Subject: Dancing musical robot for next year's range

Hello,

We mould plastics and assemble toys for several retailers. We want our own battery floor toy for children from three up: a musical robot that dances. Once switched on, it should play a tune, flash its lights, whirl a lit propeller on its head and shuffle. Then it sinks into the splits, turns right round on the spot at least once, and stands up again by itself. Its arms should move with the dance, and a child should also be able to pose them by hand. One routine should take 10 to 15 seconds. We plan 200,000 a year.

It must stand in our existing box, which is 200 mm wide, 260 mm high and 95 mm deep inside. With cells it may weigh 400 g at most. The supply is 4.5 V from ordinary AA cells, and a fresh set should last two hours of dancing. It will be used on hard floors and thin rugs.

Children will hold a leg, twist an arm and stop the propeller while it runs. None of that may break a part or overheat a motor, and no finger may reach the drive. The cells must sit behind a cover that needs a tool, and its fastener must stay with the cover. The toy has to pass EN 71-1 and EN 62115.

The body is to be red with clear blue windows, without paint for either colour.

Our works cost should stay below 6 euros without cells. Our toolroom builds straight-opening tools with one side action at most. The assembly line works by hand, and nothing may need adjusting there.

Please send us a proposal.

Kind regards

**Design reasoning**

**What the dance asks of the legs**

The hard part is a toy that lowers itself, turns and rises again. I size the legs for the full 400 g. The hips swing sideways, and each heel's axle lies 47.6 mm from its hip. The worst loaded position is with the legs 55 degrees out, where the heel is 40 mm to the side of the hip. Each leg then needs 0.4 kg × 9.81 / 2 × 40 mm = 0.08 N m. On a rug I allow 0.11 N m.

A sliding foot would add its friction to that, so each heel stands on a free roller with two ribbed TPE tyres, 20 mm across. The axles run fore and aft, and the heels roll outward as the legs spread.

**Turning on a pedestal that never moves down**

The robot could turn on its feet, but they are far apart in the splits and would have to skid. A central pedestal is better. Pushing it down to the floor would take a 22 mm lift that carries the whole toy. The legs already make that movement, so the pedestal stays at a fixed height under the body. Standing, it is 22 mm above the floor. At 55 degrees heels and pedestal are level, and at 80 degrees the heels are 19 mm clear.

A separate motor for the turn would add 17 g, a driver and more gears. The pedestal therefore turns all the time from the main gearbox, which does no harm while it hangs in the air.

**One motor and a cam**

A servo at each hip, one for the turn and one for the arms would be easy to program. Each brings its own motor, gears and position control, and the 6 euros won't carry four of them. A plain crank is cheap, but gives one rise and one fall a turn. It can't shuffle in short steps and then wait for a landing.

I choose a cam wheel with a closed groove. Two rockers run in it side by side, so one leg leads the other. The groove holds two small steps, the descent, a wait at 55 degrees, the lift to 80 degrees, a dwell, a second wait and the rise. At each wait the second leg catches up, so that the weight passes between heels and pedestal with the body upright.

**The main train**

A size 130 motor gives about 0.76 mN m at 6,400 rpm. A crown gear, two equal compound gears and an output gear reduce this 133:1, and the cam's 92 teeth bring it to 1,227:1. At that load one routine takes 1,227 / 6,400 min = 11.5 s.

With 55% of the torque arriving, the cam has 0.76 mN m × 1,227 × 0.55 = 0.51 N m. On the rise the hips turn 0.67 degrees for each degree of cam, so two legs on a rug ask for 2 × 0.11 × 0.67 = 0.15 N m before the groove's friction.

The output gear's ten-tooth pinion carries all of the cam's torque. At the 0.65 N m peak its tooth force is 0.65 / 0.023 = 28 N. Over 5.1 mm of face, with a form factor of 0.25, that is 28 / (5.1 × 0.5 × 0.25) = 44 MPa. Plain damp nylon has no margin there, so this gear is PA6-GF30. With hip clutches that hold to 0.38 N m instead of 0.23, the stress is about 44 × 0.38 / 0.23 = 73 MPa. Damp PA6-GF30 breaks at about 100 MPa; its fatigue is still to be worked out. The other gears are acetal or PA6. The nylon rockers run against an acetal cam and acetal hip gears.

**Letting go when a child holds on**

Each rocker turns a hip gear at 40:12. Inside the leg's round top, a 15 N spring holds that gear's notches on three dogs with 40 degree ramps. Without friction they let go at 15 N × 8.4 mm × tan 40° = 0.106 N m. Friction on ramps, post and teeth should raise that to about 0.23 N m.

The pedestal is pressed against its shaft's flange by a 1.4 N spring and, once seated, by the toy's weight. It should slip at about 2 mN m on touch-down, too little to trip the toy, and at 5 mN m when it carries it.

**Arms that dance and can be posed**

A link from each leg rocks a crank in the shoulder through 51 degrees. A rubber ring, squeezed 0.25 mm, takes the arm along by friction. A second ring holds the arm's swivel. A ratchet would hold harder, but would pose in steps and need more parts. The hand lamp's leads run along the swivel's axis, where they twist and aren't pulled.

**The propeller**

A drive from the main motor would need a shaft through the neck, and held blades would brake the dance. A second size 130 motor in the head needs only wires through the neck. At 4:1 it gives 1,600 rpm. The gear is free on its shaft, and a 5 N spring presses it against a flange. It slips at about 3.7 mN m, which is 3.7 / 41.5 = 0.09 N at a blade's tip. Two brass slip rings feed the blade lamps.

**Shells for straight-opening tools**

At 200,000 a year the bodywork is injection moulded ABS, in red and clear blue, so neither colour needs paint. Torso, head, arms and legs are half shells that part on one plane. Walls are 1.5 mm, and the skins of torso, arms and legs leave the parting with 1.5 degrees of draft. The openings for neck, hips and shoulders lie in the seam, so the tools need no slides for them. Only the hollow hands take a side core.

Shafts and gear pins are headed from steel wire and knurled where they are pressed in. Contacts and wipers are stamped, springs coiled, and slip rings turned from brass tube. Motors, speaker, switch, lamps, O-rings, washers, clips, heel axles and screws are bought.

**Cells, current and balance**

Three AA cells lie crosswise in the back. They weigh 69 g and sit 21 mm behind the spin axis, which alone would shift the centre of mass 69 × 21 / 320 = 4.5 mm. Cam, linkage and chest board go in front to offset them.

Dancing takes about 0.45 A, so two hours use 0.9 Ah. With legs and blades held, the current is about 0.85 A, below the 1.1 A resettable fuse. The switch is rated for 3 A and cuts everything.

**Building it on its back**

The rear torso shell is the assembly fixture. Legs go on its hip posts, then gearbox, cranks, arms and head follow from the front. The leads are plugged in, and the chest closes the body with four screws from behind. It meets no spring and comes off alone for service. Pedestal, cells and cover come last. Spring loads follow from fixed seats, so nothing is adjusted. Only the propeller spring's collar has no shoulder, and is pressed on to a stop in its tool.

**Check against the brief**

- Box: met. The toy stands 217 mm high, is at most 180 mm wide with the arms hanging, and 71 mm deep with the blades turned across.
- Mass: 320 g with cells by estimate, to be weighed.
- Routine: open. It takes 11.5 s at the motor's rated point, but at 0.15 N m on the cam the motor speeds up to about 8,700 rpm, and 1,227 / 8,700 min = 8.5 s is too short. Once the groove's friction is worked out, a slower winding or a pulsed supply must bring it to 10 s or more; to be tested on fresh and tired cells.
- Splits and standing up: to be tested. The cam has 0.51 N m against 0.15 N m before the groove's friction.
- One full turn: to be tested. The feet should be clear for about 1.4 s at 66 rpm, and spinning up takes about half of that. The margin is small. If the turn falls short, the groove needs a longer dwell at 80 degrees.
- Supply: met, 4.5 V. Two hours: the capacity suffices, as an alkaline AA gives about 1.5 Ah at this current against 0.9 Ah; the pace near the end is to be tested.
- Tune and lights: provided; loudness to be tested.
- Hard floors and thin rugs: to be tested. In a 3 mm pile the tyres can sink 3 mm at most. Soles 0.3 mm above the floor would then drag 2.7 mm deep, so they stand 3.3 mm up and stay 3.3 - 3 = 0.3 mm above the pile. A deeper pile will still catch them.
- Held legs, arms and blades: clutches or friction rings protect each; to be tested. The hip clutch may let go anywhere from 0.15 to 0.38 N m, depending on grease.
- Arms: they rise 51 degrees with the legs. By hand they have 87 degrees of lift and 204 of swivel; the rings' hold is to be tested.
- Fingers: the leg's round top leaves 0.3 mm a side in its slot, and walls close the hip pockets; to be probed.
- Cell cover: met, with a screw kept captive by a clip.
- EN 71-1 and EN 62115: to be tested.
- Colours, one side action and no adjustment: met.
- Works cost: open, not costed. Parts, moulding and assembly must be added up against the 6 euros before release. The single dance motor, the constantly turning pedestal and the repeated compound gear serve it.

Two more points stay open. The legs hang about 5.5 degrees in the linkage's play, which eats into the time for the turn. Standing, the tyres give a base only 26 mm deep, so balance fore and aft needs care. The whole toy's centre of mass must be worked out, and weight moved or the rollers lengthened if it lies too near the edge.

design.py (build123d, millimetres) builds the pieces and their assembly, and ends with product, the parts list, where each made piece names the folder of its shop programs. Its other words: bodies: what moves as one, the first standing still; joins: how the copies of a body hold; joints: a tree, each at 0 in the pose drawn; holds_by: the pair that keeps a setting, or hand, or load; stops: copies that meet at the end of a range; loops: pins that close a linkage; couples: gears, screws, belts and cables; followers: pushed along until they touch; springs: their two ends; cables: drawn only; order: each copy with the way it comes from, and how far; show: about six seconds of the product at work; pushed: stays until it is moved on; bends: pressed aside as the other moves; yearly: how many are made in a year; spec: the ratings, loads, sizes and flows of such a product; turn: leaves its place by turning; drives: what moves each axis; tolerances: datums, sizes and fits that matter, by piece. Part 1 of 4:

FILE: design.py
import functools
import math
from collections import namedtuple

from build123d import *


# Dancing musical toy robot. Pieces are drawn in the body's frame: x to the robot's left, y up from the
# pedestal's underside, z forward. Shells part at z = 0; side is 1 for a front half and -1 for a rear one.
FRONT, REAR = 1, -1

# Mouldings
WALL, RIB, PLATE = 1.5, 1.2, 1.5
DRAFT, SKIN_DRAFT, SHUT_OFF = 0.6, 1.5, 4  # degrees; the last where steel shuts on steel
CORNER_R, ROOT_R = 0.7, 0.4  # inside corners between walls, and at the roots of ribs
PLAY, PRESS, KNURLED = 0.2, 0.05, 0.02  # running, pressed and knurled fits, on the diameter
GROOVE_W, GROOVE_DEPTH = 0.9, 0.5
FAR = 45  # beyond every shell's skin

# Tapping screws and their bosses
SCREW_D, PILOT, CLEARANCE, BOSS_D = 2.3, 1.8, 2.5, 4.6
SMALL_SCREW_D, SMALL_PILOT, SMALL_CLEARANCE, SMALL_BOSS_D = 2.0, 1.55, 2.2, 4.0
WELL_D, WELL_OUTSIDE, WELL_FLOOR, SPIGOT = 4.8, 7.0, 1.3, 1.0
SEAM_JOINT = -3  # where a front boss meets its rear well
PILOT_MOST, NOSE = 18, 0.4  # the deepest pilot, and the lead-in on a boss's tip

# A sculpted half shell. rim: its outline on the parting as (x, y, corner radius), anticlockwise; crown: how far
# each edge draws in toward the top, or the top's own corners; full: 0.55 is round, 1 square.
Form = namedtuple("Form", "rim crown depth full", defaults=[None])


def paired(half):
    """An outline from its left half, listed from the bottom up."""
    return [*half, *((-p[0], *p[1:]) for p in reversed(half) if p[0])]


def sided(point, hand):
    return (hand * point[0], *point[1:])


def oblong(x0, x1, y0, y1, r=0):
    return [(x0, y0, r), (x1, y0, r), (x1, y1, r), (x0, y1, r)]


def polar(r, angle, about=(0, 0)):
    return (about[0] + r * math.cos(math.radians(angle)), about[1] + r * math.sin(math.radians(angle)))


def bearing(a, b):
    return math.degrees(math.atan2(b[1] - a[1], b[0] - a[0]))


def crossing(a, ra, b, rb, way):
    """The point ra from a and rb from b; way 1 lies left of the line from a to b."""
    d = math.dist(a, b)
    return polar(ra, bearing(a, b) + way * math.degrees(math.acos((ra**2 + d**2 - rb**2) / (2 * ra * d))), a)


# Head, about its centre
HEAD_Y, HEAD_R, HEAD_HALF, HEAD_END_R = 137, 35.3, 52, 18.1
HEAD_SCREWS = paired([(38, -18.5), (23, 25.5)])  # from behind
VISOR = [(0, -12.4), (17, -9.9), (36.8, -5.9), (37.5, 8.2), (26.5, 16.9), (22.7, 11.8), (0, 14.4)]
CROWN_PATCH = [(22.8, 34), (22, 28.3), (19, 26.9), (0, 28.6)]
BROW_LINE = [(41, 26.4), (22.9, 17.9), (0, 20.1)]
CHEEK_LINE = [(16.8, -9.4), (23.3, -33.5)]
MOUTH_LINE, CHIN_LINE = [(20.3, -22.3), (0, -26.9)], [(15.5, -31.2), (0, -32.2)]
CHIN_LAND = 22.5  # degrees from straight down: there the chin line's lower flank stands square to the skin
NAPE_LINE = [(39, 27.6), (24, 17.5), (0, 19.5)]
LENS_GAP, LENS_SUNK, LENS_FLANGE, LENS_WALL = 0.12, 0.25, 1.8, 2.0
FACET_W, FACET_H, FACET_RISE = 2.5, 3.0, 0.45
EAR_ROOT, EAR_TIP, EAR_R, EAR_TIP_R, EAR_FLANGE_R, EAR_FLANGE = 47.9, 59.4, 16.6, 12.6, 17.7, 1.2
EAR_SEAM_W, EAR_SEAM_DEPTH = 0.6, 0.25
EAR_FLAT = 17  # flats on the flange keep the ear's seam in line with the head's
NECK_HALF, NECK_DEPTH, NECK_SLOPE, NECK_FLANGE = 13, 9, 3.5, 2.4
NECK_Y, NECK_PLAY = (97.9, 99.9, 101), 0.05  # its flange, and the groove above it that grips the torso's top
GRILLE, GRILLE_D = [(0, 1), (5.8, 5), (11.3, 10)], 2.0  # ring radius and holes, at the back
SPEAKER_D, SPEAKER_H, SPEAKER_Z = 27, 5, -29.6

# Propeller, about its parting
PROP_Y, PROP_HALF, BLADE_ROOT, BLADE_TIP = 180.6, 41.5, 6.4, 4.8
BLADE_UPPER, BLADE_LOWER, DOME_R, DOME_H = 2.2, 3.8, 11, 13.6
BLADE_BLEND, RIDGE_W, RIDGE_H = 3, 1.2, 0.3
LOBE_Z, LOBE_HALF, LOBE_REACH, LOBE_THICK = 6, 7, 18, 4.6
BLADE_STUDS, STUD_D = [(35.3, 2.4), (35.3, -2.4), (28.4, -3)], 3
PROP_SCREWS = [(5, -5.6), (-5, 5.6)]
STEM_D, STEM_BORE, STEM_END, STEM_SEAT_D, STEM_GRIP = 7.4, 4.6, -25.6, 6.42, 7  # inside the head
SEAT_TOP, RING_D, RING_BORE, RING_H, RING_GAP, RING_CHAMFER = -18.1, 7.6, STEM_SEAT_D + 0.03, 2.4, 1.1, 0.15
STRIP_HALF, STRIP_W, STRIP_T = 37, 4.6, 0.8

# Torso
CHEST_RIM = paired([(26, 33, 5), (42.4, 41.4, 4), (39.6, 84, 50), (32, 101, 5)])
BACK_Z = -29.9
CHEST = {FRONT: Form(CHEST_RIM, paired([(7, 52), (11, 54), (11, 66), (9, 70)]), 31.3, [0.72, 0.62, 0.64, 0.82, 0.82, 0.64, 0.62, 0.72]),
         REAR: Form(CHEST_RIM, paired([(22, 36.6), (32.8, 44), (32.8, 88), (30, 98.4)]), -BACK_Z, [0.62] * 8)}
PELVIS_RIM = paired([(0, 22, 120), (37.6, 24.2, 11.3), (37, 52, 2)])
PELVIS = {FRONT: Form(PELVIS_RIM, [12, 14, 2, 14, 12], 23.4, [0.7] * 5), REAR: Form(PELVIS_RIM, [11, 13, 2, 13, 11], 21.5, [0.7] * 5)}
KEEL_Y = 19.4
KEEL = Form(paired([(7.5, KEEL_Y, 14), (13.3, 21.4, 1.2), (13.3, 31, 1.2)]), paired([(2.5, 20.4), (4.3, 20.9), (4.3, 30)]), 13.6)
COLLAR = Form(oblong(-16.6, 16.6, 90, 101.45, 0.8), [1, 1.2, 1.1, 1.2], 20.4)
CHEST_LENS = [(0, 57.9), (19.6, 59.2), (28.9, 70.4), (19.3, 87.3), (0, 88.1)]
BELT_Y, BELT_W = 70, 3.2
DIMPLES, DIMPLE_PITCH, DIMPLE_Y, DIMPLE_D = 4, 13, 51.6, 6.2
BELLY_LINE, LOBE_LINE = [(18, 33), (0, 29)], [(27.4, 34.6), (25.4, 26.8)]
SHOULDER, BALL_R, SHOULDER_JOINT = (38.3, 94.3), 9.2, -3.6
BALL_SLOT_DEPTH, DISC_R, DISC_BORE = 4, 9, 14.4
DISC_SPAN = (-62, 86, 160)  # the lever's rim fills the ball's slot; past the middle angle it lets the crank by
HIP, HIP_JOINT = (26, 35.5), 11.8
DRUM_R, DRUM_DEPTH, DRUM_GAP = 11.2, 6.5, 0.3  # the leg's round top shuts its slot in the pelvis at every angle
HIP_SLOT = oblong(17.8, 50, 10, 44.7)
HIP_POCKET, HIP_POCKET_DEPTH = [(38.2, 30), (50, 30), (50, 54.5), (33.2, 54.5, 2.5), (36.3, 45, 10)], 12.9  # the thigh swings into it

# Battery bay: three AA cells (IEC LR6, 14.5 x 50.5 at most)
CELL_D, CELL_L, CELL_PITCH, CELL_Y, CELL_Z = 14.3, 50.3, 15.6, 71, -21
BAY_HALF, BAY_Y, BAY_FLOOR = 28.2, (47.7, 94.3), -13.7
COVER_HALF, COVER_Y, COVER_T, COVER_BULGE = 30, (46.3, 94.1), 1.5, 1.2
COVER_TABS, TAB_W = (-13, 13), 7
LATCH_X, LATCH_W, LATCH_Y, LATCH_Z, LATCH_T, BARB = 15.5, 9, 40.2, -16, 1.0, 0.6
COVER_SCREW, COVER_EAR_Z = (-15, 42.8), -26.9
# The cover's screw is captive: a clip on its waist slides behind the ear, and the thread leaves the pilot before it meets the clip
COVER_SCREW_L, WAIST_L, COVER_CLIP = 12, 6.8, (4, 1.5, 0.4)  # DIN 6799: outside, groove, thickness
CONTACT_T, CONTACT_W, CONTACT_H, CONTACT_SLOT, CONTACT_BITE = 0.3, 11.4, 13.7, 0.35, 0.2  # the slot wedges the plate at its foot
CONTACT_FOOT = BAY_FLOOR - CORNER_R  # the slots end where the floor's round corner begins
DIMPLE_TOP, DIMPLE_H = 2.6, 0.9
TAG_X, TAG_W, TAG_L, TAG_HOLE = -3.6, 2.4, 4.2, 1.0  # an end contact's solder tag
CELL_SPRING_D, CELL_SPRING_WIRE, CELL_SPRING_FREE = 5.5, 0.5, 9
CELL_SPRING_L = 2 * (BAY_HALF - CONTACT_T) - DIMPLE_H - CELL_L
SWITCH_Y, SWITCH_Z, SWITCH_HOLES, SWITCH_TRAVEL = 41.8, -23.5, 15, 3.4

# Arm, about the shoulder, with its stub level
STUB_Y, STUB_D, STUB_END, STUB_FLANGE_D = -2, 7.2, 14.5, 9.2
ORING_X, ORING_BORE, ORING_CORD, ORING_SEAT_D = 12.4, 7, 1.5, 9.7
LUG_ANGLE, STOP_ANGLE, LUG_L = 48, 30, 2.3  # half angles of the swivel's lug and stop
SHOULDER_RANGE = (-39.7, 47.5)  # set by hand from chest to head, with the arm swivelled forward; hanging, it goes from -22 to 64
UPPER_ARM = Form([(9.8, -6.5, 9), (6.5, -13, 1.5), (11, -19.5, 12), (17.6, -22.4, 2), (26.6, -7.4, 2), (19.3, 1.8, 25), (9.8, 7.8, 1)], [1, 2.6, 2.6, 1.4, 3.6, 3.6, 0.9], 8.4)
ELBOW = Form([(15.4, -18.4, 1), (22.6, -25, 1), (30.6, -12, 1), (23.4, -6.8, 1)], [2.8, 1, 2.8, 1], 7)
ELBOW_ROOM = ELBOW._replace(rim=[(12.8, -16, 1), (25, -27.2, 1), (33.2, -14.2, 1), (20.4, -4.8, 1)])
WRIST, WRIST_ANGLE, WRIST_HALF = (37.5, -31.9), 35, 6.8
FOREARM = Form([(18.5, -24, 2), (23.4, -32, 12), (*polar(-WRIST_HALF, WRIST_ANGLE, WRIST), 1.6), (*polar(WRIST_HALF, WRIST_ANGLE, WRIST), 1.6), (38.6, -16.4, 30), (30.6, -4.2, 2.2)], [3, 3, 1.1, 3.8, 3.8, 1.8], 10)
UPPER_PANEL = [(5.2, -16.4), (13.7, -23.8), (21.5, -8.1, 1), (13.7, 0, 1.2), (9.6, -13.2, 2.5)]
FORE_PANEL = [(19.3, -29.9), (26.5, -36.1), (37.5, -24.3, 1), (31, -12.9, 1.5)]
PANEL_BEVEL = 0.8  # the panels are sunk, and wrap round the arm's inner edge
ARM_SCREWS = [(16, -12.2), polar(11.9, WRIST_ANGLE + 90, WRIST)]  # from behind

# Hand, about the middle of the wrist
PALM = Form([(-5.9, -0.3, 1), (-5.6, -5.6, 3), (-2.2, -9.4, 3), (-0.9, -13.6, 1), (4, -13.3, 1), (4.6, -0.3, 1)], [1.6, 1.2, 1.2, 0.8, 0.8, 0.9], 7.1)
HAND_PLATE = Form([(3, -13.9, 0.6), (6.5, -13.6, 1), (7.3, -7.5, 6), (5.2, -0.6, 0.8), (3, -0.6, 0.4)], [0.7, 1.1, 1.1, 0.6, 0.4], 7.7)
FINGERS = Form([(-0.2, -11, 0.5), (-0.5, -15.2, 1), (-5.4, -17.2, 0.8), (-3.9, -20.9, 1), (4.3, -17.4, 2), (4.1, -11, 0.5)], [0.8] * 6, 6.7)
LONG_FINGERS = Form([(-0.7, -12, 0.4), (-1, -14.9, 0.6), (-7.7, -18.4, 0.8), (-6.1, -22.1, 1), (4.8, -17.8, 2), (4.6, -12, 0.4)], [0.7] * 6, 3.8)
THUMB, THUMB_Z = Form([(-2.6, -1.2, 1), (-6.5, -1.2, 1), (-7, -5.4, 4), (-9.9, -10.8, 1.2), (-7.3, -12.8, 1.2), (-2.9, -7.2, 2)], [0.9] * 6, 2.2), 5.6
CUFF_HALF, CUFF_DEPTH, CUFF_FLANGE, CUFF_Y = 4.2, 5.4, 6.9, (WALL + PLAY, 3.1)
LAMP_Y = 5.2

# Leg, about the hip, standing; the soles clear the floor by 3.3, for thin rugs
THIGH = Form([(-11.3, -12.8, 1.2), (-9.4, -21.5, 20), (-6.6, -26.2, 1.2), (15, -19.3, 1.2), (16.1, -7.6, 1.6), (3.5, -13.3, 14)], [6.2, 6.2, 0.9, 6.6, 1, 1], 12.2)
TONGUE = Form([(-7.6, -17, 1), (10.5, -16, 1), (9.5, -2, 1), (-7.2, -2, 1)], [1.2] * 4, 6.1)
KNEE = Form([(-4, -21.6, 1), (-6.4, -32, 1), (15.6, -25, 1), (13, -16.2, 1)], [5.4, 1, 5.4, 1], 11)
BOOT = Form([(-6.3, -28.7, 1.4), (-5, -39.6, 8), (-7.2, -54.2, 10), (10, -54.2, 0.6), (21.2, -40.6, 1), (26.9, -38.2, 1.2), (16.2, -21.9, 1.4)], [2.6, 1.5, 1.2, 0.8, 0.8, 6.5, 2.6], 15.3)
SHIN_GUARD = Form([(20.4, -36, 0.8), (27.6, -37.4, 1), (22, -29, 30), (17.2, -22.8, 0.8), (13.2, -26.8, 0.8)], [0.8, 1.6, 1.6, 0.8, 0.8], 7.6)
TOE = Form([(5, -54, 1), (39.9, -53.5, 2.2), (39.5, -44.4, 6), (26.4, -38.2, 10), (6, -36.6, 1)], [1.2, 14, 6.5, 6.5, 1], 14.1, [0.9, 0.68, 0.62, 0.72, 0.8])
TONGUE_ROOM = TONGUE._replace(rim=[(-7.6, -22, 1), (10.5, -21, 1), *TONGUE.rim[2:]])
KNEE_ROOM = KNEE._replace(rim=[(-3.6, -17.5, 1), (-4.9, -36, 1), (16.8, -29, 1), (12.2, -13.4, 1)])
BOOT_ROOM = BOOT._replace(rim=[*BOOT.rim[:4], (24.8, -35.1, 2), BOOT.rim[6]], crown=[*BOOT.crown[:4], *BOOT.crown[5:]])
HEEL_OPENING = oblong(-12, 9.4, -62, -38.4)
ANKLE, ANKLE_R, ANKLE_Z, ANKLE_CAP_R, ANKLE_CAP_H = (13.3, -42.8), 9, 14.4, 4.3, 1.9
LEG_SCREWS = [(1, -12.2), (10, -15), (-2.6, -19.6), (27, -47)]  # from behind
HEEL, TYRE_D, TYRE_W, TYRE_RIBS = (2.2, -47.5), 20, 4.6, 48
ROLLER_D, ROLLER_SEAT_D, ROLLER_HALF, ROLLER_HUB = 18.4, 15.8, 13, 9
AXLE_D, AXLE_L, AXLE_SPARE, CHEEK_Z = 2, 26, 0.6, 13.3  # the pockets take an ISO 2338 pin at its longest
HIP_RANGE, LANDING, STEP_LIFT = 80, 55, 8  # hip angles: the highest, where heels and pedestal stand level, and a step of the shuffle

# Pedestal
CONE_R, CONE_TOP_R, CONE_TOP, CONE_RIM, PAD_T = 17.8, 7.6, 18.8, 4.4, 1.3
SPIN_SHAFT_D, SPIN_SHAFT_Y, SPIN_FLANGE_D, SPIN_FLANGE_Y = 4, (6, 40.5), 8, (17.5, 18.5)
WASHER_D, WASHER_BORE, WASHER_T, SLEEVE_D = 9, 4.3, 0.8, 7  # M4 washers
CLIP_Y, CLIP_D, CLIP_T, CLIP_GROOVE, CLIP_SLOT = 7.4, 7, 0.6, 3.2, 0.65  # DIN 6799
# A spring of 1.4 N and the toy's weight press the cone against the shaft's flange. It slips at about 2 mN m as it touches down and 5 mN m once it
# carries the toy: too little to trip it, and enough to start the pirouette within a second
CONE_SPRING_D, CONE_SPRING_WIRE, CONE_SPRING_FREE, CONE_SPRING_Y = 8.5, 0.5, 10.6, (CLIP_Y + CLIP_T + WASHER_T, SPIN_FLANGE_Y[0] - WALL)

# Size 130 motor, about its front face
MOTOR_D, MOTOR_FLATS, MOTOR_L, MOTOR_NOSE, MOTOR_TAIL, MOTOR_SHAFT = 20.1, 15.1, 25, (6.15, 1.7), (10, 2.3), 10
PINION_SEAT, PINION_L = 2.5, 6

# Gear train, 133:1 to the output shaft, 1227:1 to the cam, 97:1 to the pedestal
MODULE, SHIFT, THINNED, SHAFT_D, SHAFT_CHAMFER = 0.5, 0.3, 0.06, 2, 0.2
Z_MOTOR, Z_CROWN, Z_PINION, Z_WHEEL, Z_OUTPUT = 10, 30, 12, 40, 48
Z_CAM_PINION, Z_CAM, Z_SPIN_CROWN, Z_SPIN, Z_PROP = 10, 92, 22, 16, 40
CAM_AT, CROWN_AT = (0, 70.5), (16.5, 81)
SET_IN = 0.08  # centres lie closer by what the bores' play gives back under load
OUTPUT_AT = (0, CAM_AT[1] - MODULE * (Z_CAM + Z_CAM_PINION) / 2 + SET_IN)
STAGE = MODULE * (Z_PINION + Z_WHEEL) / 2 - SET_IN
SECOND_AT = polar(STAGE, -97, CROWN_AT)
THIRD_AT = crossing(OUTPUT_AT, MODULE * (Z_PINION + Z_OUTPUT) / 2 - SET_IN, SECOND_AT, STAGE, 1)
MOTOR_X, WHEEL_W, COMPOUND_L = 3, 2, 8.5
SECOND_Z, THIRD_Z, OUTPUT_Z, CROWN_Z = -7, -1.3, 4.9, (-7.2, 1)
CROWN_DISC, CROWN_FACE = 1.3, (-0.1, 0.9)  # the crown's teeth reach so far from its pitch radius
JOURNAL_D, KNURL_GRIP = 8, 7
GEAR_PIN_Z, OUTPUT_SHAFT_Z = (-10.2, 9.1), (-9, 14)  # a pin is pressed to the floor of its rear boss, and passes through the front plate
PIN_PLAY, PIN_POSITION = 0.1, 0.12  # its play there, and the zone in which both halves hold its holes
SPIN_PINION_Y = (32.4, 35.5, 40.5)  # hub, teeth, top

# Gearbox
CASE_IN, CASE_WALL = 7.7, 1.4
CASE_OUT = CASE_IN + PLATE
CASE = [(6, 30.6, 2), (14.6, 38.5, 2), (14.6, 47, 2), (27.7, 60, 2), (27.7, 85, 2), (20.6, 92.7, 2), (-23.6, 92.7, 2), (-23.6, 62, 2), (-14.6, 47, 2), (-14.6, 38.5, 2), (-6, 30.6, 2)]
CASE_FOOT = (5, 21.4, 24)  # half width, underside, top of the lower bearing
CASE_PEGS = paired([(6.9, 28.2)])  # the back's pegs stand in these two screw wells
CASE_SCREWS = [(-14, 62), (7.4, 89.8), *CASE_PEGS]
CASE_JOINT = -1
CASE_MOUNTS, CASE_EAR_R = paired([(33.5, 72)]), 3.7

# Cam, rockers and links
SECTOR_MODULE, Z_SECTOR, Z_HIP, SECTOR_TEETH = 1, 40, 12, 4
ROCKER_ARM, ROCKER_LEVEL, ROCKER_Z, PIVOT_D, FOLLOWER_D = 23.7, 72, (9.6, 12.9), 5, 3  # the arm lies level at that hip angle
ROCKER_AT = (HIP[0], HIP[1] + SECTOR_MODULE * (Z_SECTOR + Z_HIP) / 2 - SET_IN)
CAM_Z, CAM_WEB = (13.2, 18.3), 1.5
# The groove, from the pirouette on: (degrees of the cam, the hip angle that they lead to, the share of them that eases in and out).
# One leg leads the other, so it waits at each landing: the weight passes between heels and pedestal with the body upright.
# The last dwell keeps both feet clear, though they hang in the linkage's play, for a whole turn on the pedestal.
DANCE = [(38, LANDING, 0.4), (18, LANDING, 0.5), (96, 0, 0.14), *[(14, STEP_LIFT, 0.5), (14, 0, 0.5)] * 2,
         (76, LANDING, 0.16), (20, LANDING, 0.5), (38, HIP_RANGE, 0.4), (18, HIP_RANGE, 0.5)]
CAM_POCKETS = (236, 476), (20, 322)  # outside and inside the groove
CAM_GATE_R, GATE_TRACK_W, GATE_TRACK_DEPTH = 4.8, 2.2, 0.4  # the vestige of the cam's gate runs free in a groove of the linkage cover
BRIDGE_Z, BRIDGE_FOOT = 18.6, 14.1
GUARD_R, GUARD_Y = 25.1, CAM_AT[1] - 3  # a hood over the cam's teeth, wherever leads pass them
# In each leg's drum a spring of 15 N holds the hip gear's notches on three dogs, and bears on the leg alone.
# The gear slides back on its post and along the rocker's teeth, so these are greased like the dogs.
# They ride out at 0.23 N m; rising takes 0.08, and 0.11 on a rug.
DOGS, DOG_W, DOG_H, DOG_RAMP, DOG_R = 3, 3, 0.8, 40, (7.6, 9.25)
HIP_FLANGE_Z, HIP_TEETH_Z, HIP_COLLAR_D, HIP_BORE = (DRUM_DEPTH - WALL - 1.8, DRUM_DEPTH - WALL), (8.8, ROCKER_Z[1]), 14.6, WELL_OUTSIDE + 0.35
HIP_HUB_D, HIP_HUB_Z = 9.8, (-9.4, 5.5)
HIP_SPRING_D, HIP_SPRING_WIRE, HIP_SPRING_FREE, HIP_SPRING_Z = 12.4, 1, 13.1, (-0.2, 7.4)
HOOK_ANGLE, HOOK_W, HOOK_R, HOOK_Z, HOOK_BARB = 66, 5, (8.5, 9.55), (1.3, 2.3), 0.6  # a snap hook, across from the first leg screw, keeps the drum shut against that spring
HOOK_ROOM = 0.15  # between its barb and the window's sill, with the halves seated
CRANK_R, CRANK_ANGLE, TAIL_R, TAIL_ANGLE = 7.5, 110, 11.5, 172  # standing
LINK_Z, LINK_EYES = (-12, -9.9), [(3.8, 3.1), (3, 2.6)]  # peg and eye's radius, at the leg and at the shoulder
LINK_SCREW_Z, LINK_SCREW_HEAD = LINK_Z[0] - 0.15, 5.2
CRANK_HUB_D, CRANK_Z, CUP_Z, CUP_D = 9.3, (-5.6, -3.6, -1.4), (-1.3, 0.7, 2.5), 12.2  # the crank's skirt, back and face; the lever's cup: rim, floor and face

# Propeller drive in the head
FAN_MOTOR = (MODULE * (Z_MOTOR + Z_PROP) / 2 - SET_IN / 2, 5)
PROP_SHAFT_Y, PROP_GEAR_Y, PROP_FLANGE_Y, DISH = (-7, 25), 9.5, (14.2, 15), 0.6
# The gear is free on its shaft, and a spring of 5 N presses it against the flange: it slips at about 3.7 mN m when the blades are held
PROP_SPRING_D, PROP_SPRING_WIRE, PROP_SPRING_FREE, PROP_SPRING_L = 3.8, 0.4, 6.6, 4
PROP_SPRING_Y = PROP_GEAR_Y + DISH - PROP_SPRING_L
PROP_COLLAR_D, PROP_COLLAR_Y = 4, (PROP_SPRING_Y - 3, PROP_SPRING_Y)
BRACKET_SCREWS, BRACKET_MOUNTS = [(-7.5, 3), (-3, -16), (20, 12.6)], paired([(29.5, 0)])
WIPER_T, WIPER_REACH, WIPER_PEG, WIPER_PRELOAD = 0.2, 11, 4.4, 0.4

# Boards
BOARD_T = 1.0
SOUND_BOARD, SOUND_BOARD_Z, SOUND_BOARD_SCREWS = (46, 24), 16.7, paired([(9, 0)])
CHEST_BOARD, CHEST_BOARD_Y, CHEST_BOARD_Z, CHEST_BOARD_PEGS = (44, 28), CAM_AT[1], 20.7, paired([(8, CAM_AT[1])])
EYE_X, STRIP_PADS_X, STRIP_LAMPS = 17, 1.2, (14, 24, 34)
# Sockets at the boards' edges: (mouth, the way it faces, poles, kind). A kind is (pitch, height of its axis): JST SH for 1 A, Molex Pico-Lock for 3 A
# The main motor's has a third, empty pole, so that its plug and the hands' can't be swapped
SH, PICO_LOCK = (1.0, 1.5), (1.5, 1.0)
CHEST_SOCKETS = {"battery": ((CHEST_BOARD[0] / 2, -3), 0, 2, PICO_LOCK), "motor": ((-CHEST_BOARD[0] / 2, 8), 180, 3, SH), "head": ((9.5, CHEST_BOARD[1] / 2), 90, 4, SH),
                 "left hand": ((17, CHEST_BOARD[1] / 2), 90, 2, SH), "right hand": ((-10, CHEST_BOARD[1] / 2), 90, 2, SH)}
SOUND_SOCKETS = {"chest": ((0, -SOUND_BOARD[1] / 2), -90, 4, SH), "motor": ((FAN_MOTOR[0], -SOUND_BOARD[1] / 2), -90, 2, SH),
                 "speaker": ((-SOUND_BOARD[0] / 2, -7), 180, 2, SH), "wipers": ((0, SOUND_BOARD[1] / 2), 90, 2, SH)}
NECK_WIRES_X = CHEST_SOCKETS["head"][0][0]

LEFT_HIP, ARM_POSE = 34.5, {1: -3.3, -1: 4.2}  # each arm is set by hand on its crank


def ramp(u, ease):
    """0 to 1 at a steady rate, between parabolic ends that each take that share."""
    return (u - ease / 2 + (max(ease - u, 0) ** 2 - max(u - 1 + ease, 0) ** 2) / (2 * ease)) / (1 - ease)


def rocker_angle(hip):
    return (ROCKER_LEVEL - hip) * Z_HIP / Z_SECTOR


def follower_at(hip):
    return polar(ROCKER_ARM, 180 + rocker_angle(hip), ROCKER_AT)


def track_radius(angle):
    """The middle of the cam's groove."""
    left, hip = angle % 360, HIP_RANGE
    for degrees, goal, ease in DANCE:
        if left <= degrees:
            return math.dist(follower_at(hip + (goal - hip) * ramp(left / degrees, ease)), CAM_AT)
        left, hip = left - degrees, goal


def root_of(f, low, high):
    for _ in range(40):
        mid = (low + high) / 2
        low, high = (mid, high) if (f(mid) > 0) == (f(low) > 0) else (low, mid)
    return low


def off_track(hip, hand, cam):
    x, y = follower_at(hip)
    return math.dist((x, y), CAM_AT) - track_radius(bearing(CAM_AT, (hand * x, y)) - cam)


def crank_at(hip):
    return polar(CRANK_R, CRANK_ANGLE + hip, HIP)


LINK_L = round(math.dist(crank_at(0), polar(TAIL_R, TAIL_ANGLE, SHOULDER)), 1)


def tail_at(hip):
    return crossing(SHOULDER, TAIL_R, crank_at(hip), LINK_L, -1)


def arm_angle(hip):
    return bearing(SHOULDER, tail_at(hip)) % 360 - TAIL_ANGLE


CAM_ANGLE = root_of(lambda cam: off_track(LEFT_HIP, 1, cam), -220, -140)
RIGHT_HIP = root_of(lambda hip: off_track(hip, -1, CAM_ANGLE), 0, HIP_RANGE)


# Shapes that many pieces share

def moved_in(points, by):
    """A polygon with each edge moved inward."""
    n, out = len(points), []
    by = by if isinstance(by, list) else [by] * n
    ways = [(Vector(*points[(k + 1) % n][:2]) - Vector(*points[k][:2])).normalized() for k in range(n)]
    for k, p in enumerate(points):
        a, b, turn = ways[k - 1], ways[k], ways[k - 1].cross(ways[k]).Z
        shift = (b * by[k - 1] - a * by[k]) / turn
        out.append((p[0] + shift.X, p[1] + shift.Y, *(r and max(r - math.copysign(1, turn) * (by[k - 1] + by[k]) / 2, 0.3) for r in p[2:])))
    return out


def corners(points):
    """For each rounded corner: the shares of the edges before and after that it takes, and its arc's weight."""
    n, spots = len(points), [Vector(*p[:2]) for p in points]
    edges = [spots[(k + 1) % n] - spots[k] for k in range(n)]
    turns = [math.radians(edges[k - 1].get_angle(edges[k])) for k in range(n)]
    want = [points[k][2] * math.tan(turns[k] / 2) if points[k][2:] else 0 for k in range(n)]
    room = [min(1, 0.94 * edges[k].length / (want[k] + want[(k + 1) % n] or 1e-6)) for k in range(n)]
    take = [want[k] * min(room[k - 1], room[k]) for k in range(n)]
    return [(take[k] / edges[k - 1].length, take[k] / edges[k].length, math.cos(turns[k] / 2)) for k in range(n)]


def outline(points, z=0):
    """A closed wire through (x, y, corner radius)."""
    n, spots, edges = len(points), [Vector(p[0], p[1], z) for p in points], []
    ends = [(v + (spots[k - 1] - v) * a, v + (spots[(k + 1) % n] - v) * b) for k, (v, (a, b, _)) in enumerate(zip(spots, corners(points)))]
    for k, (a, b) in enumerate(ends):
        if (a - b).length > 1e-6:
            edges.append(Edge.make_tangent_arc(a, spots[k] - a, b))
        edges.append(Edge.make_line(b, ends[(k + 1) % n][0]))
    return Wire(edges)


def pillow(form, side=FRONT, wall=0.0):
    """The solid under a sculpted skin, which leaves the parting with its draft and rounds over into the crown. With wall: the room inside."""
    n, rim, depth = len(form.rim), moved_in(form.rim, wall), form.depth - wall
    crown = form.crown if isinstance(form.crown[0], tuple) else moved_in(form.rim, list(form.crown))
    middle = lambda ring, k: (Vector(*ring[k][:2]) + Vector(*ring[(k + 1) % n][:2])) / 2
    reach = [(middle(form.rim, k) - middle(crown, k)).dot((Vector(*form.rim[k][:2]) - middle(form.rim, k)).normalized().cross(Vector(0, 0, -1))) for k in range(n)]
    crown = moved_in(crown, [wall * max(0, min(1, 1.25 - abs(r) / 6)) for r in reach])
    full = form.full or [1 - 0.45 * min(1, (abs(reach[k - 1]) + abs(reach[k])) / 2 / form.depth) for k in range(n)]
    rows = [[], [], [], []]
    for p, leaning, top, k in zip(rim, moved_in(rim, 1), crown, full):
        foot, top = Vector(*p[:2]), Vector(*top[:2])
        flank = foot + (Vector(*leaning[:2]) - foot) * (math.tan(math.radians(SKIN_DRAFT)) * k * depth)
        for row, spot, height in zip(rows, (foot, flank, top + (flank - top) * k, top), (0, k * depth, depth, depth)):
            row.append(spot + Vector(0, 0, side * height))
    shares, faces, ends = corners(rim), [], ([], [])
    before = lambda row, k: row[k] + (row[k - 1] - row[k]) * shares[k][0]
    after = lambda row, k: row[k] + (row[(k + 1) % n] - row[k]) * shares[k][1]
    for k in range(n):
        bend, weights = [[before(row, k), row[k], after(row, k)] for row in rows], [1, shares[k][2], 1]
        run = [[after(row, k), before(row, (k + 1) % n)] for row in rows]
        faces += [Face.make_bezier_surface(bend, [weights] * 4), Face.make_bezier_surface(run)]
        for edges, level in zip(ends, (0, 3)):
            edges += [Edge.make_bezier(*bend[level], weights=weights), Edge.make_line(*run[level])]
    return Solid(Shell([*faces, *(Face(Wire(edges)) for edges in ends)]))


def dome(at, r, side):
    return Solid.make_sphere(r, Plane((*at, 0), x_dir=(0, -1, 0), z_dir=(0, 0, side)), 0, 90)


def taper(length, draft=DRAFT):
    return abs(length) * math.tan(math.radians(draft))


def post(at, root, tip, d, draft=DRAFT):
    """A boss or a core pin along z, d across at its tip."""
    place = Plane((*at, tip), z_dir=(0, 0, root - tip))
    return Solid.make_cone(d / 2, d / 2 + taper(root - tip, draft), abs(root - tip), place) if draft else Solid.make_cylinder(d / 2, abs(root - tip), place)


def hole(at, z0, z1, d):
    return post(at, z0, z1, d, 0)


def pilot(at, mouth, end, d=PILOT):
    return post(at, mouth, end, d - 2 * taper(mouth - end, 0.5), 0.5)


def bore(start, end, d):
    """A cylinder that lies in the parting."""
    way = Vector(*end) - Vector(*start)
    return Solid.make_cylinder(d / 2, way.length, Plane(Vector(*start), x_dir=way.cross(Vector(0, 0, 1)), z_dir=way))


def slab(points, z0, z1):
    return Solid.extrude(Face(outline(points, z0)), (0, 0, z1 - z0))


def block(points, root, tip, by=None):
    """A rib or a pocket along z: points at its root, and each edge moved in at its tip by the draft, or as given."""
    return Solid.make_loft([outline(points, root), outline(moved_in(points, taper(tip - root) if by is None else by), tip)], ruled=True)


def rib(points, root, tip):
    """As block, with points at its tip."""
    return block(points, tip, root, -taper(tip - root))


def blade(points, root, tip):
    """A gap whose core shuts on the cavity, with points at its tip."""
    return block(points, tip, root, -taper(tip - root, SHUT_OFF))


def rounded(solid, z, r=CORNER_R):
    """A solid with the edges of its face at that level rounded."""
    return solid.fillet(r, solid.edges().filter_by(lambda edge: all(abs((edge @ u).Z - z) < 1e-4 for u in (0, 0.5, 1))))


def foot_round(wall, z, side, plate):
    """The round at the foot of a wall, where a plate runs on outside it at that level."""
    stand = wall.fuse(slab(oblong(-3 * FAR, 3 * FAR, -3 * FAR, 3 * FAR), z, z + side * PLATE))
    feet = stand.faces().filter_by(Plane.XY).sort_by_distance((0, 0, z))[0].inner_wires()[0].edges()
    return stand.fillet(CORNER_R, feet) & plate.moved(Pos(0, 0, -side * CORNER_R))


def united(first, *others):
    return first.fuse(*others) if others else first


def height(room, at, side):
    """How far a room reaches from the parting there."""
    return side * max(abs(p.Z) for p, _ in room.find_intersection_points(Axis((*at, 0), (0, 0, side))))


def nosed(at, root, tip, d):
    """A boss with a lead-in on its tip."""
    shoulder = tip + math.copysign(NOSE, root - tip)
    return turned([(0, tip), (d / 2 - NOSE, tip), (d / 2 + taper(NOSE), shoulder), (d / 2 + taper(root - tip), root), (0, root)]).moved(Pos(*at))


def bosses(places, joint=SEAM_JOINT):
    return [nosed(p, FAR, joint, BOSS_D) for p in places]


def boss_tips(places, joint=SEAM_JOINT):
    return [nosed(p, 0, joint, BOSS_D) for p in places]


def pilots(places, room, joint=SEAM_JOINT):
    return [pilot(p, joint, min(height(room, p, FRONT) - 0.8, joint + PILOT_MOST)) for p in places]


def wells(places, joint=SEAM_JOINT):
    return [nosed(p, -FAR, joint + SPIGOT, WELL_OUTSIDE) for p in places]


def well_holes(places, joint=SEAM_JOINT):
    """The screw's recess, its hole, and the socket that locates the front boss."""
    return [tool for p in places for tool in (post(p, -FAR, joint - WELL_FLOOR, WELL_D), hole(p, joint - WELL_FLOOR - 0.5, joint + 0.5, CLEARANCE), hole(p, joint, joint + SPIGOT + 0.1, BOSS_D + PLAY))]


def arch(end, middle):
    """A symmetric arc."""
    return Edge.make_three_point_arc(end, middle, (-end[0], end[1]))


def seam_line(*edges):
    """The band that a panel groove covers."""
    return Face(Wire(edges).offset_2d(GROOVE_W / 2))


def both_sides(points):
    """A symmetric line: straight runs from the left end, and an arc across the middle."""
    runs = [Edge.make_line((hand * a[0], a[1]), (hand * b[0], b[1])) for a, b in zip(points, points[1:-1]) for hand in (1, -1)]
    return [*runs, arch(*points[-2:])]


def window(points, grown=0.0):
    """A symmetric window from its left half: an arc below, straight sides, an arc above."""
    sides = [Edge.make_line((hand * a[0], a[1]), (hand * b[0], b[1])) for a, b in zip(points[1:], points[2:-1]) for hand in (1, -1)]
    rim = Wire([arch(points[1], points[0]), *sides, arch(*points[-2:])])
    return Face(rim.offset_2d(grown, kind=Kind.INTERSECTION) if grown else rim)


def standing(face, side=FRONT, start=0.0):
    return Solid.extrude(face.moved(Pos(0, 0, side * start)), (0, 0, side * (FAR - start)))


def facets(room, points):
    """A field of diamond pyramids that stands on a room's skin."""
    across = math.ceil(max(p[0] for p in points) / FACET_W)
    low, rows = points[0][1] - 0.5, math.ceil((max(p[1] for p in points) - points[0][1] + 1) / FACET_H)
    node = {}
    for i in range(across + 1):
        for j in range(rows + 1):
            z = height(room, (i * FACET_W, low + j * FACET_H), FRONT) + FACET_RISE * ((i + j) % 2)
            node[i, j], node[-i, j] = (i * FACET_W, low + j * FACET_H, z), (-i * FACET_W, low + j * FACET_H, z)
    tiles = []
    for i in range(-across, across):
        for j in range(rows):
            a, b, c, d = [node[k] for k in ((i, j), (i + 1, j), (i + 1, j + 1), (i, j + 1), (i, j))[(i + j) % 2:][:4]]
            tiles += [(a, b, c), (a, c, d)]
    edges = [[node[i, j] for i in range(-across, across + 1)] for j in (0, rows)] + [[node[i, j] for j in range(rows + 1)] for i in (-across, across)]
    tiles += [(*edge, (*edge[-1][:2], 1), (*edge[0][:2], 1)) for edge in edges]
    tiles.append([(*node[k][:2], 1) for k in ((-across, 0), (across, 0), (across, rows), (-across, rows))])
    return Solid(Shell([Face(Wire.make_polygon(tile)) for tile in tiles]))


def lens(skin, points):
    """A clear lens: slightly sunk in its window, a flange behind the wall, facets inside."""
    with BuildPart() as part:
        add(standing(window(points, -LENS_GAP)) & skin(LENS_SUNK))
        add(standing(window(points, LENS_FLANGE)) & skin(WALL + 0.03))
        add(skin(WALL + RIB), mode=Mode.SUBTRACT)
        add(standing(window(points, -RIB)) & facets(skin(LENS_SUNK + LENS_WALL), points), mode=Mode.SUBTRACT)
    return part.part


def half_tooth(teeth, module, shift, r, thinned=THINNED):
    """Half the angle that an involute tooth of 20 degrees covers at a radius."""
    involute = lambda a: math.tan(a) - a
    pressure, pitch_r = math.radians(20), module * teeth / 2
    thickness = module * (math.pi / 2 + 2 * shift * math.tan(pressure)) - thinned
    return math.degrees(thickness / (2 * pitch_r) + involute(pressure) - involute(math.acos(min(1, pitch_r * math.cos(pressure) / r))))


def toothed(teeth, shift, module=MODULE):
    """A spur gear's face, with a tooth on +x."""
    pitch_r = module * teeth / 2
    tip, root = pitch_r + module * (0.95 + shift), pitch_r - module * (1.25 - shift)
    start, edges = max(root, pitch_r * math.cos(math.radians(20))), []
    for k in range(teeth):
        spot = lambda r, way, k=k: polar(r, 360 * k / teeth + way * half_tooth(teeth, module, shift, r))
        for way in (-1, 1):
            edges.append(Edge.make_three_point_arc(spot(start, way), spot((start + tip) / 2, way), spot(tip, way)))
            if start > root:
                edges.append(Edge.make_line(spot(root, way), spot(start, way)))
        edges += [Edge.make_line(spot(tip, -1), spot(tip, 1)), Edge.make_line(spot(root, 1), spot(root, -1, k + 1))]
    return Face(Wire(edges))


def spur(teeth, shift, z0, z1, module=MODULE):
    return Solid.extrude(toothed(teeth, shift, module).moved(Pos(0, 0, z0)), (0, 0, z1 - z0))


def crown_floor(pinion):
    """How far a crown's disc lies from its pinion's axis."""
    return MODULE * (pinion / 2 + SHIFT + 1.25)


def crown_teeth(teeth, pinion):
    """Face teeth that rise toward a pinion on z = 0; at each radius they are the rack that rolls on it."""
    sections = []
    for radius in (MODULE * teeth / 2 + reach for reach in CROWN_FACE):
        rolling = radius * pinion / teeth
        slope = math.tan(math.acos(MODULE * pinion / 2 * math.cos(math.radians(20)) / rolling))
        half = rolling * math.radians(180 / pinion - half_tooth(pinion, MODULE, SHIFT, rolling, -THINNED))
        levels = (crown_floor(pinion), MODULE * (pinion / 2 + SHIFT - 0.9))
        (low, wide), (high, narrow) = ((-level, min(half + (level - rolling) * slope, 0.46 * math.pi * MODULE)) for level in levels)
        sections.append(Wire.make_polygon([(radius, -wide, low), (radius, wide, low), (radius, narrow, high), (radius, -narrow, high)]))
    tooth = Solid.make_loft(sections, ruled=True)
    return [tooth.rotate(Axis.Z, 360 * k / teeth) for k in range(teeth)]


def lead_in(at, z, way, d):
    """A chamfer in a bore's mouth; way points out of it."""
    return Solid.make_cone(d / 2 + 0.3, d / 2 - 0.1, 0.4, Plane((*at, z), z_dir=(0, 0, -way)))


def turned(points):
    """A solid of revolution about z, from (radius, z, corner radius)."""
    return Solid.revolve(Plane.XZ * Face(outline(points)), 360, Axis.Z)


def other_hand(part):
    with BuildPart() as mirrored:
        add(part.mirror(Plane.YZ))
    return mirrored.part


O = (0, 0)


# Head

@functools.cache
def head_skin(inset=0.0, side=FRONT, seats=False):
    """Half of the head's barrel, so far under its skin; with seats, the room and the grooves for the ears' flanges."""
    arc_r = (HEAD_HALF**2 + (HEAD_R - HEAD_END_R) ** 2) / (2 * (HEAD_R - HEAD_END_R))
    on_arc = lambda x: (x, HEAD_R - arc_r + math.sqrt((arc_r - inset) ** 2 - x**2))
    end = [on_arc(HEAD_HALF - inset), (HEAD_HALF - inset + 0.8, EAR_R - 2)]
    if seats:
        back, front = EAR_ROOT - 0.15, EAR_ROOT + EAR_FLANGE + 0.15
        end = [on_arc(back - RIB - 0.2), (back - RIB + 0.15, EAR_R - 0.8), (back - 0.15, EAR_R - 0.8), (back + 0.1, EAR_FLANGE_R + 0.7), (front, EAR_FLANGE_R + 0.2), (front + 0.6, EAR_R - 2)]
    end.append((end[-1][0], 0))
    with BuildPart() as part:
        with BuildSketch():
            with BuildLine():
                ThreePointArc(end[0], on_arc(0), (-end[0][0], end[0][1]))
                Polyline(*end, *((-x, y) for x, y in reversed(end)))
            make_face()
        revolve(axis=Axis((0, 0, 0), (side, 0, 0)), revolution_arc=180)
    return part.part.solid()


def neck(grown, y0, y1, side):
    """The neck's six-sided section, which keeps the head facing front."""
    lean = taper(NECK_DEPTH + grown)
    return block(oblong(-NECK_HALF - grown, NECK_HALF + grown, y0, y1), 0, side * (NECK_DEPTH + grown), [lean, NECK_SLOPE, lean, NECK_SLOPE])


def head_notches(side):
    """Openings in the seam: ears, propeller stem and neck."""
    ears = [bore((hand * (EAR_ROOT + EAR_FLANGE), 0), (hand * (HEAD_HALF + 2), 0), 2 * EAR_R + PLAY) for hand in (1, -1)]
    return [*ears, bore((0, HEAD_R - 4), (0, HEAD_R + 1), STEM_D + 0.7), neck(-WALL, NECK_Y[0] - HEAD_Y - 1, 5 - HEAD_R, side)]


def head_half(side, inside, lines, lands=()):
    under, flange, shoulder = (y - HEAD_Y for y in NECK_Y)
    keys = [slab(oblong(*sorted((hand * (EAR_ROOT - 0.5), hand * (EAR_ROOT + EAR_FLANGE + 0.5))), -8, 8), side * (EAR_FLAT + 0.1), side * FAR) for hand in (1, -1)]
    with BuildPart() as part:
        add(head_skin(0, side))
        for line in lines:
            add(standing(line, side).cut(head_skin(GROOVE_DEPTH, side), *lands), mode=Mode.SUBTRACT)
        add([neck(0, under + 0.5, 3 - HEAD_R, side), neck(NECK_FLANGE, under, flange, side), neck(WALL, shoulder, 3.4 - HEAD_R, side)])
        add(head_skin(WALL, side, True).cut(*inside, *keys), mode=Mode.SUBTRACT)
        add(head_notches(side), mode=Mode.SUBTRACT)
    return part.part

def make_head_front():
    cheeks = [seam_line(Edge.make_line(*((hand * x, y) for x, y in CHEEK_LINE))) for hand in (1, -1)]
    lines = [seam_line(*both_sides(line)) for line in (CROWN_PATCH, BROW_LINE, CHIN_LINE)]
    lines.append(united(seam_line(*both_sides(MOUTH_LINE)), *cheeks).faces()[0])
    reach = CHIN_LINE[0][0] + GROOVE_W
    land = slab(oblong(-reach, reach, -FAR, 0), -10, 0).rotate(Axis.X, -CHIN_LAND)
    with BuildPart() as part:
        add(head_half(FRONT, bosses(HEAD_SCREWS), lines, [land]))
        add(standing(window(VISOR)), mode=Mode.SUBTRACT)
        add(boss_tips(HEAD_SCREWS))
        add(pilots(HEAD_SCREWS, head_skin(WALL)), mode=Mode.SUBTRACT)
    return part.part


def make_head_rear():
    seat = post(O, -FAR, SPEAKER_Z + 2, SPEAKER_D + 2 * RIB + PLAY, SKIN_DRAFT).cut(post(O, 0, SPEAKER_Z, SPEAKER_D + PLAY, SKIN_DRAFT), post(O, 0, -FAR, SPEAKER_D - 3, SKIN_DRAFT))
    mounts = [post(p, -FAR, -CASE_OUT, BOSS_D) for p in BRACKET_MOUNTS]
    mounts += [rib(oblong(x - 0.55, x + 0.55, y - 7, y + 7), -FAR, -CASE_OUT - 3) for x, y in BRACKET_MOUNTS]
    lines = [seam_line(*both_sides(line)) for line in (CROWN_PATCH, NAPE_LINE)]
    with BuildPart() as part:
        add(head_half(REAR, [*wells(HEAD_SCREWS), seat, *(united(*mounts[k::2]) for k in (0, 1))], lines))
        add(well_holes(HEAD_SCREWS), mode=Mode.SUBTRACT)
        add([pilot(p, -CASE_OUT, -CASE_OUT - PILOT_MOST) for p in BRACKET_MOUNTS], mode=Mode.SUBTRACT)
        add([hole(polar(r, 90 + 360 * k / count), -FAR, SPEAKER_Z, GRILLE_D) for r, count in GRILLE for k in range(count)], mode=Mode.SUBTRACT)
    return part.part


def make_visor():
    return lens(head_skin, VISOR)


def ear_form(inset=0.0):
    top, step = EAR_TIP - EAR_ROOT - inset, HEAD_HALF + 1.2 - EAR_ROOT - inset / 2
    return turned([(0, EAR_FLANGE), (EAR_R - inset, EAR_FLANGE), (EAR_R - 0.1 - inset, step, 0.8 - inset), (EAR_R - 1.7 - inset, step + 1.3, 1 + inset), (EAR_TIP_R - inset, top, 0.8 - inset), (0, top)])


def make_ear_cap():
    top, step = EAR_TIP - EAR_ROOT, HEAD_HALF + 1.2 - EAR_ROOT
    seam = rib(oblong(-EAR_SEAM_W / 2, EAR_SEAM_W / 2, -FAR, FAR), top + 1, HEAD_HALF - EAR_ROOT)
    with BuildPart() as part:
        with BuildSketch():
            Circle(EAR_FLANGE_R)
            Rectangle(2 * EAR_FLAT, 2 * FAR, mode=Mode.INTERSECT)
        extrude(amount=EAR_FLANGE)
        add(ear_form())
        fillet(part.edges().filter_by(GeomType.CIRCLE).filter_by(lambda edge: abs(edge.radius - EAR_R) < 0.01 and edge.arc_center.Z < step / 2), ROOT_R)
        add(seam.cut(ear_form(EAR_SEAM_DEPTH)), mode=Mode.SUBTRACT)
        add(turned([(0, 0), (EAR_R - WALL + 0.1, 0), (EAR_R - WALL, step - 0.7, CORNER_R), (EAR_R - 1.7 - WALL, step + 0.8), (EAR_TIP_R - WALL + 0.3, top - WALL, 0.8), (0, top - WALL)]), mode=Mode.SUBTRACT)
    return part.part


# Propeller: z up

BLADE_RIM = paired([(0, -BLADE_ROOT, 200), (PROP_HALF, -BLADE_TIP, 4), (PROP_HALF, BLADE_TIP, 4), (0, BLADE_ROOT, 200)])


def lobe_rim(hand):
    return [(hand * x, hand * y, r) for x, y, r in ((-LOBE_HALF, 6, 0.5), (LOBE_HALF, 6, 0.5), (LOBE_HALF - 1, LOBE_REACH, 5), (1 - LOBE_HALF, LOBE_REACH, 5))]


def dome_form(inset=0.0):
    r, h = DOME_R - inset, DOME_H - inset
    return turned([(0, 0), (r, 0), (r - 0.4, h, r - 1.6), (0, h)])


def lobe_shadow(hand):
    """The flat under a lobe, up which the core rises."""
    return slab([(hand * x, hand * y) for x, y, _ in oblong(-LOBE_HALF - 0.6, LOBE_HALF + 0.6, DOME_R - 1.2, LOBE_REACH + 1)], 0, LOBE_Z)


def make_propeller_upper():
    lobes = [pillow(Form(lobe_rim(hand), [0.5, 3.5, 3, 3.5], LOBE_THICK / 2), side).moved(Pos(0, 0, LOBE_Z)) for hand in (1, -1) for side in (FRONT, REAR)]
    room = dome_form(2.2).cut(*(post(p, FAR, 0, SMALL_BOSS_D) for p in PROP_SCREWS))
    blend = turned([(0, 0), (DOME_R + 5, 0), (DOME_R + 5, BLADE_UPPER - 0.2), (DOME_R - 0.1, BLADE_UPPER + 0.1, BLADE_BLEND), (DOME_R - 0.8, BLADE_UPPER + BLADE_BLEND + 1), (0, BLADE_UPPER + BLADE_BLEND + 1)])
    with BuildPart() as part:
        add(dome_form())
        add(pillow(Form(BLADE_RIM, [2] * 6, BLADE_UPPER, [0.75] * 6)))
        add(blend & pillow(Form(moved_in(BLADE_RIM, 0.9), [1] * 6, BLADE_UPPER + BLADE_BLEND + 2)))
        add(dome_form(-RIDGE_H) & rib(oblong(-FAR, FAR, -RIDGE_W / 2, RIDGE_W / 2), 0, DOME_H + 1))
        add(post(O, DOME_H - 1, DOME_H + 0.5, 3, 40))
        add([lobe_shadow(hand) for hand in (1, -1)], mode=Mode.SUBTRACT)
        add(lobes)
        add(room, mode=Mode.SUBTRACT)
        add(block(oblong(-STRIP_HALF, STRIP_HALF, 0.4 - STRIP_W / 2, STRIP_W / 2 - 0.4, 1), 0, 1), mode=Mode.SUBTRACT)
        add([pilot(p, 0, 7, SMALL_PILOT) for p in PROP_SCREWS], mode=Mode.SUBTRACT)
        add([post((hand * (PROP_HALF - 2.7), 0), 0, -1, 1.3) for hand in (1, -1)])
    return part.part


PROP_SCREW_Z = -1.7


def wire_slots():
    return [slab(oblong(-0.5, 0.5, *sorted((hand * 1.2, hand * 2.3))), SEAT_TOP - 0.4, SEAT_TOP + 1) for hand in (1, -1)]


def strip_seat():
    """The recess for the light strip and its solder joints."""
    return [slab(oblong(-STRIP_HALF - 0.1, STRIP_HALF + 0.1, -STRIP_W / 2 - 0.1, STRIP_W / 2 + 0.1, 0.5), -STRIP_T - 0.05, 0), post(O, 0, -2.1, 8, 3)]


def wire_grooves():
    """They lead the lamp wires out of the hollow stem and down behind the slip rings."""
    return [rib(oblong(-0.5, 0.5, *sorted((hand * 2.1, hand * 4.5))), STEM_END - 1, SEAT_TOP + 0.8) for hand in (1, -1)]


def make_propeller_lower():
    with BuildPart() as part:
        add(pillow(Form(BLADE_RIM, [2, 24, 2, 2, 24, 2], BLADE_LOWER - 0.3, [0.7] * 6), REAR))
        add(turned([(0, 0), (0, -BLADE_LOWER), (DOME_R - 0.5, -BLADE_LOWER, 1.6), (DOME_R - 0.2, 0)]))
        add([post((hand * x, hand * y), -1, -BLADE_LOWER - 0.5, STUD_D - 1.4, 12) for x, y in BLADE_STUDS for hand in (1, -1)])
        add(post(O, -BLADE_LOWER, SEAT_TOP, STEM_D - 0.2, 0.5))
        add(post(O, SEAT_TOP, STEM_END, STEM_SEAT_D - 2 * taper(SEAT_TOP - STEM_END, 0.5), 0.5))
        add(post(O, 0, STEM_END + STEM_GRIP + 1, STEM_BORE), mode=Mode.SUBTRACT)
        add(hole(O, STEM_END, STEM_END + STEM_GRIP, SHAFT_D - KNURLED), mode=Mode.SUBTRACT)
        add(lead_in(O, STEM_END, -1, SHAFT_D), mode=Mode.SUBTRACT)
        add([*wire_grooves(), *wire_slots(), *strip_seat()], mode=Mode.SUBTRACT)
        add([hole((hand * (PROP_HALF - 2.7), 0), -1.1, 0, 1.45) for hand in (1, -1)], mode=Mode.SUBTRACT)
        add([tool for p in PROP_SCREWS for tool in (hole(p, -BLADE_LOWER, 0, SMALL_CLEARANCE), post(p, -BLADE_LOWER - 1, PROP_SCREW_Z, 4.1, 1))], mode=Mode.SUBTRACT)
    return part.part


# Torso

SHOULDERS, HIPS = paired([SHOULDER]), paired([HIP])


@functools.cache
def chest_skin(inset=0.0, side=FRONT):
    return pillow(CHEST[side], side, inset)


@functools.cache
def torso_skin(inset, side):
    forms = [PELVIS[side], KEEL, COLLAR if side == FRONT else COLLAR._replace(depth=15)]
    return united(chest_skin(inset, side), *(pillow(form, side, inset) for form in forms), *(dome(p, BALL_R - inset, side) for p in SHOULDERS))


def both(*shapes):
    return [copy for shape in shapes for copy in (shape, shape.mirror(Plane.YZ))]


def torso_notches(side):
    """Openings in the seam: the legs' slots and pockets, shoulder levers, the neck with the seats for its flange and shoulder, and spin shaft."""
    slot, pocket = block(HIP_SLOT, 0, side * (DRUM_DEPTH + DRUM_GAP)), block(HIP_POCKET, 0, side * HIP_POCKET_DEPTH)
    seats = [neck(NECK_FLANGE + PLAY, NECK_Y[0], NECK_Y[1] + NECK_PLAY, side), neck(WALL + PLAY, NECK_Y[2] - NECK_PLAY, 104, side)]
    shaft = bore((0, KEEL_Y - 1), (0, KEEL_Y + WALL + 0.6), SPIN_SHAFT_D + 0.5)
    return [*both(slot, pocket, post(SHOULDER, 0, side * BALL_SLOT_DEPTH, 2 * BALL_R + 0.1)), neck(NECK_PLAY, NECK_Y[1] - 1, 103, side), *seats, shaft]


def pocket_linings(side):
    """Each hip pocket's back wall and roof shut off the gears behind them."""
    return both(rib(moved_in(HIP_POCKET, -RIB), side * FAR, 0).cut(block(HIP_POCKET, 0, side * FAR)))


def hip_fins(side, tip, angles):
    """Fins round a hip's post hold the leg endwise."""
    return both(*(rib(oblong(0, HIP_HUB_D / 2 + 0.2, -0.5, 0.5), side * FAR, tip).moved(Pos(*HIP) * Rot(0, 0, angle)) for angle in angles))


def torso_room(side, inside):
    room, *behind = torso_skin(WALL, side).cut(*pocket_linings(side)).solids().sort_by(SortBy.VOLUME, reverse=True)
    roof = HIP_POCKET[2][1] + RIB
    on_roofs = room.edges().filter_by(lambda edge: all(roof - 0.05 < (edge @ u).Y < roof + 0.5 for u in (0, 0.5, 1)))
    room = room.fillet(CORNER_R, on_roofs.filter_by(lambda edge: abs(edge.center().X) > HIP[0] + DRUM_R and edge.length > DRUM_DEPTH))
    return united(room, *behind, *torso_notches(side)).cut(*inside)


def make_torso_front():
    room = torso_skin(WALL, FRONT)
    posts = [*bosses(SHOULDERS, SHOULDER_JOINT), *bosses(HIPS, HIP_JOINT), *bosses(CASE_PEGS, CASE_OUT + 0.1)]
    shoulders = [*(post(p, FAR, CUP_Z[2] + 0.1, 6.2) for p in SHOULDERS), *hip_fins(FRONT, HIP_TEETH_Z[1] + 0.15, (60, 180, 300))]
    lines = [seam_line(*both_sides(BELLY_LINE)), *(seam_line(Edge.make_line(*(sided(p, hand) for p in LOBE_LINE))) for hand in (1, -1))]
    with BuildSketch() as marks:
        with Locations((0, BELT_Y)):
            Rectangle(2 * FAR, BELT_W)
        with Locations((0, DIMPLE_Y)), GridLocations(DIMPLE_PITCH, 0, DIMPLES, 1):
            Circle(DIMPLE_D / 2)
    with BuildPart() as part:
        add(torso_skin(0, FRONT))
        add([standing(mark).cut(chest_skin(GROOVE_DEPTH)) for mark in marks.faces()], mode=Mode.SUBTRACT)
        add([standing(line).cut(pillow(PELVIS[FRONT], FRONT, GROOVE_DEPTH)) for line in lines], mode=Mode.SUBTRACT)
        add(torso_room(FRONT, posts).cut(*shoulders), mode=Mode.SUBTRACT)
        add(standing(window(CHEST_LENS)), mode=Mode.SUBTRACT)
        add(boss_tips(SHOULDERS, SHOULDER_JOINT))
        add([*pilots(SHOULDERS, room, SHOULDER_JOINT), *pilots(HIPS, room, HIP_JOINT), *pilots(CASE_PEGS, room, CASE_OUT + 0.1)], mode=Mode.SUBTRACT)
    return part.part


CELL_YS = [CELL_Y + k * CELL_PITCH for k in (-1, 0, 1)]
BRIDGE_W = CONTACT_W + CELL_PITCH
CONTACTS = [(1, CELL_YS[2], CONTACT_W), (-1, CELL_YS[0], CONTACT_W), (1, CELL_Y - CELL_PITCH / 2, BRIDGE_W), (-1, CELL_Y + CELL_PITCH / 2, BRIDGE_W)]
TAGS = [(hand, y + hand * TAG_X) for hand, y, _ in CONTACTS[:2]]
LEDGE_Z, COVER_SEAT_Z, COVER_BOSS_Z = BACK_Z + COVER_T, COVER_EAR_Z - RIB, COVER_EAR_Z + COVER_CLIP[2]
COVER_PILOT_Z = (COVER_SEAT_Z + WAIST_L, COVER_SEAT_Z + COVER_SCREW_L + 0.6)
SWITCH_SCREWS = paired([(SWITCH_HOLES / 2, SWITCH_Y)])


def bay_block(wall):
    """The battery bay's tub, its ledge and the boss for the cover's screw, with a wall of that thickness."""
    tub = rounded(rib(oblong(-BAY_HALF - wall, BAY_HALF + wall, BAY_Y[0] - wall, BAY_Y[1] + wall), -FAR, BAY_FLOOR + wall), BAY_FLOOR + wall, wall)
    ledge = slab(oblong(-COVER_HALF - PLAY - wall, COVER_HALF + PLAY + wall, COVER_Y[0] - PLAY - wall, COVER_Y[1]), -FAR, LEDGE_Z + wall)
    return united(tub, ledge, hole(COVER_SCREW, -FAR, COVER_BOSS_Z + wall, WELL_OUTSIDE + 2 * PLAY + 2 * wall), post(COVER_SCREW, -FAR, COVER_PILOT_Z[1] + wall - 0.2, BOSS_D - 2 * (RIB - wall)))
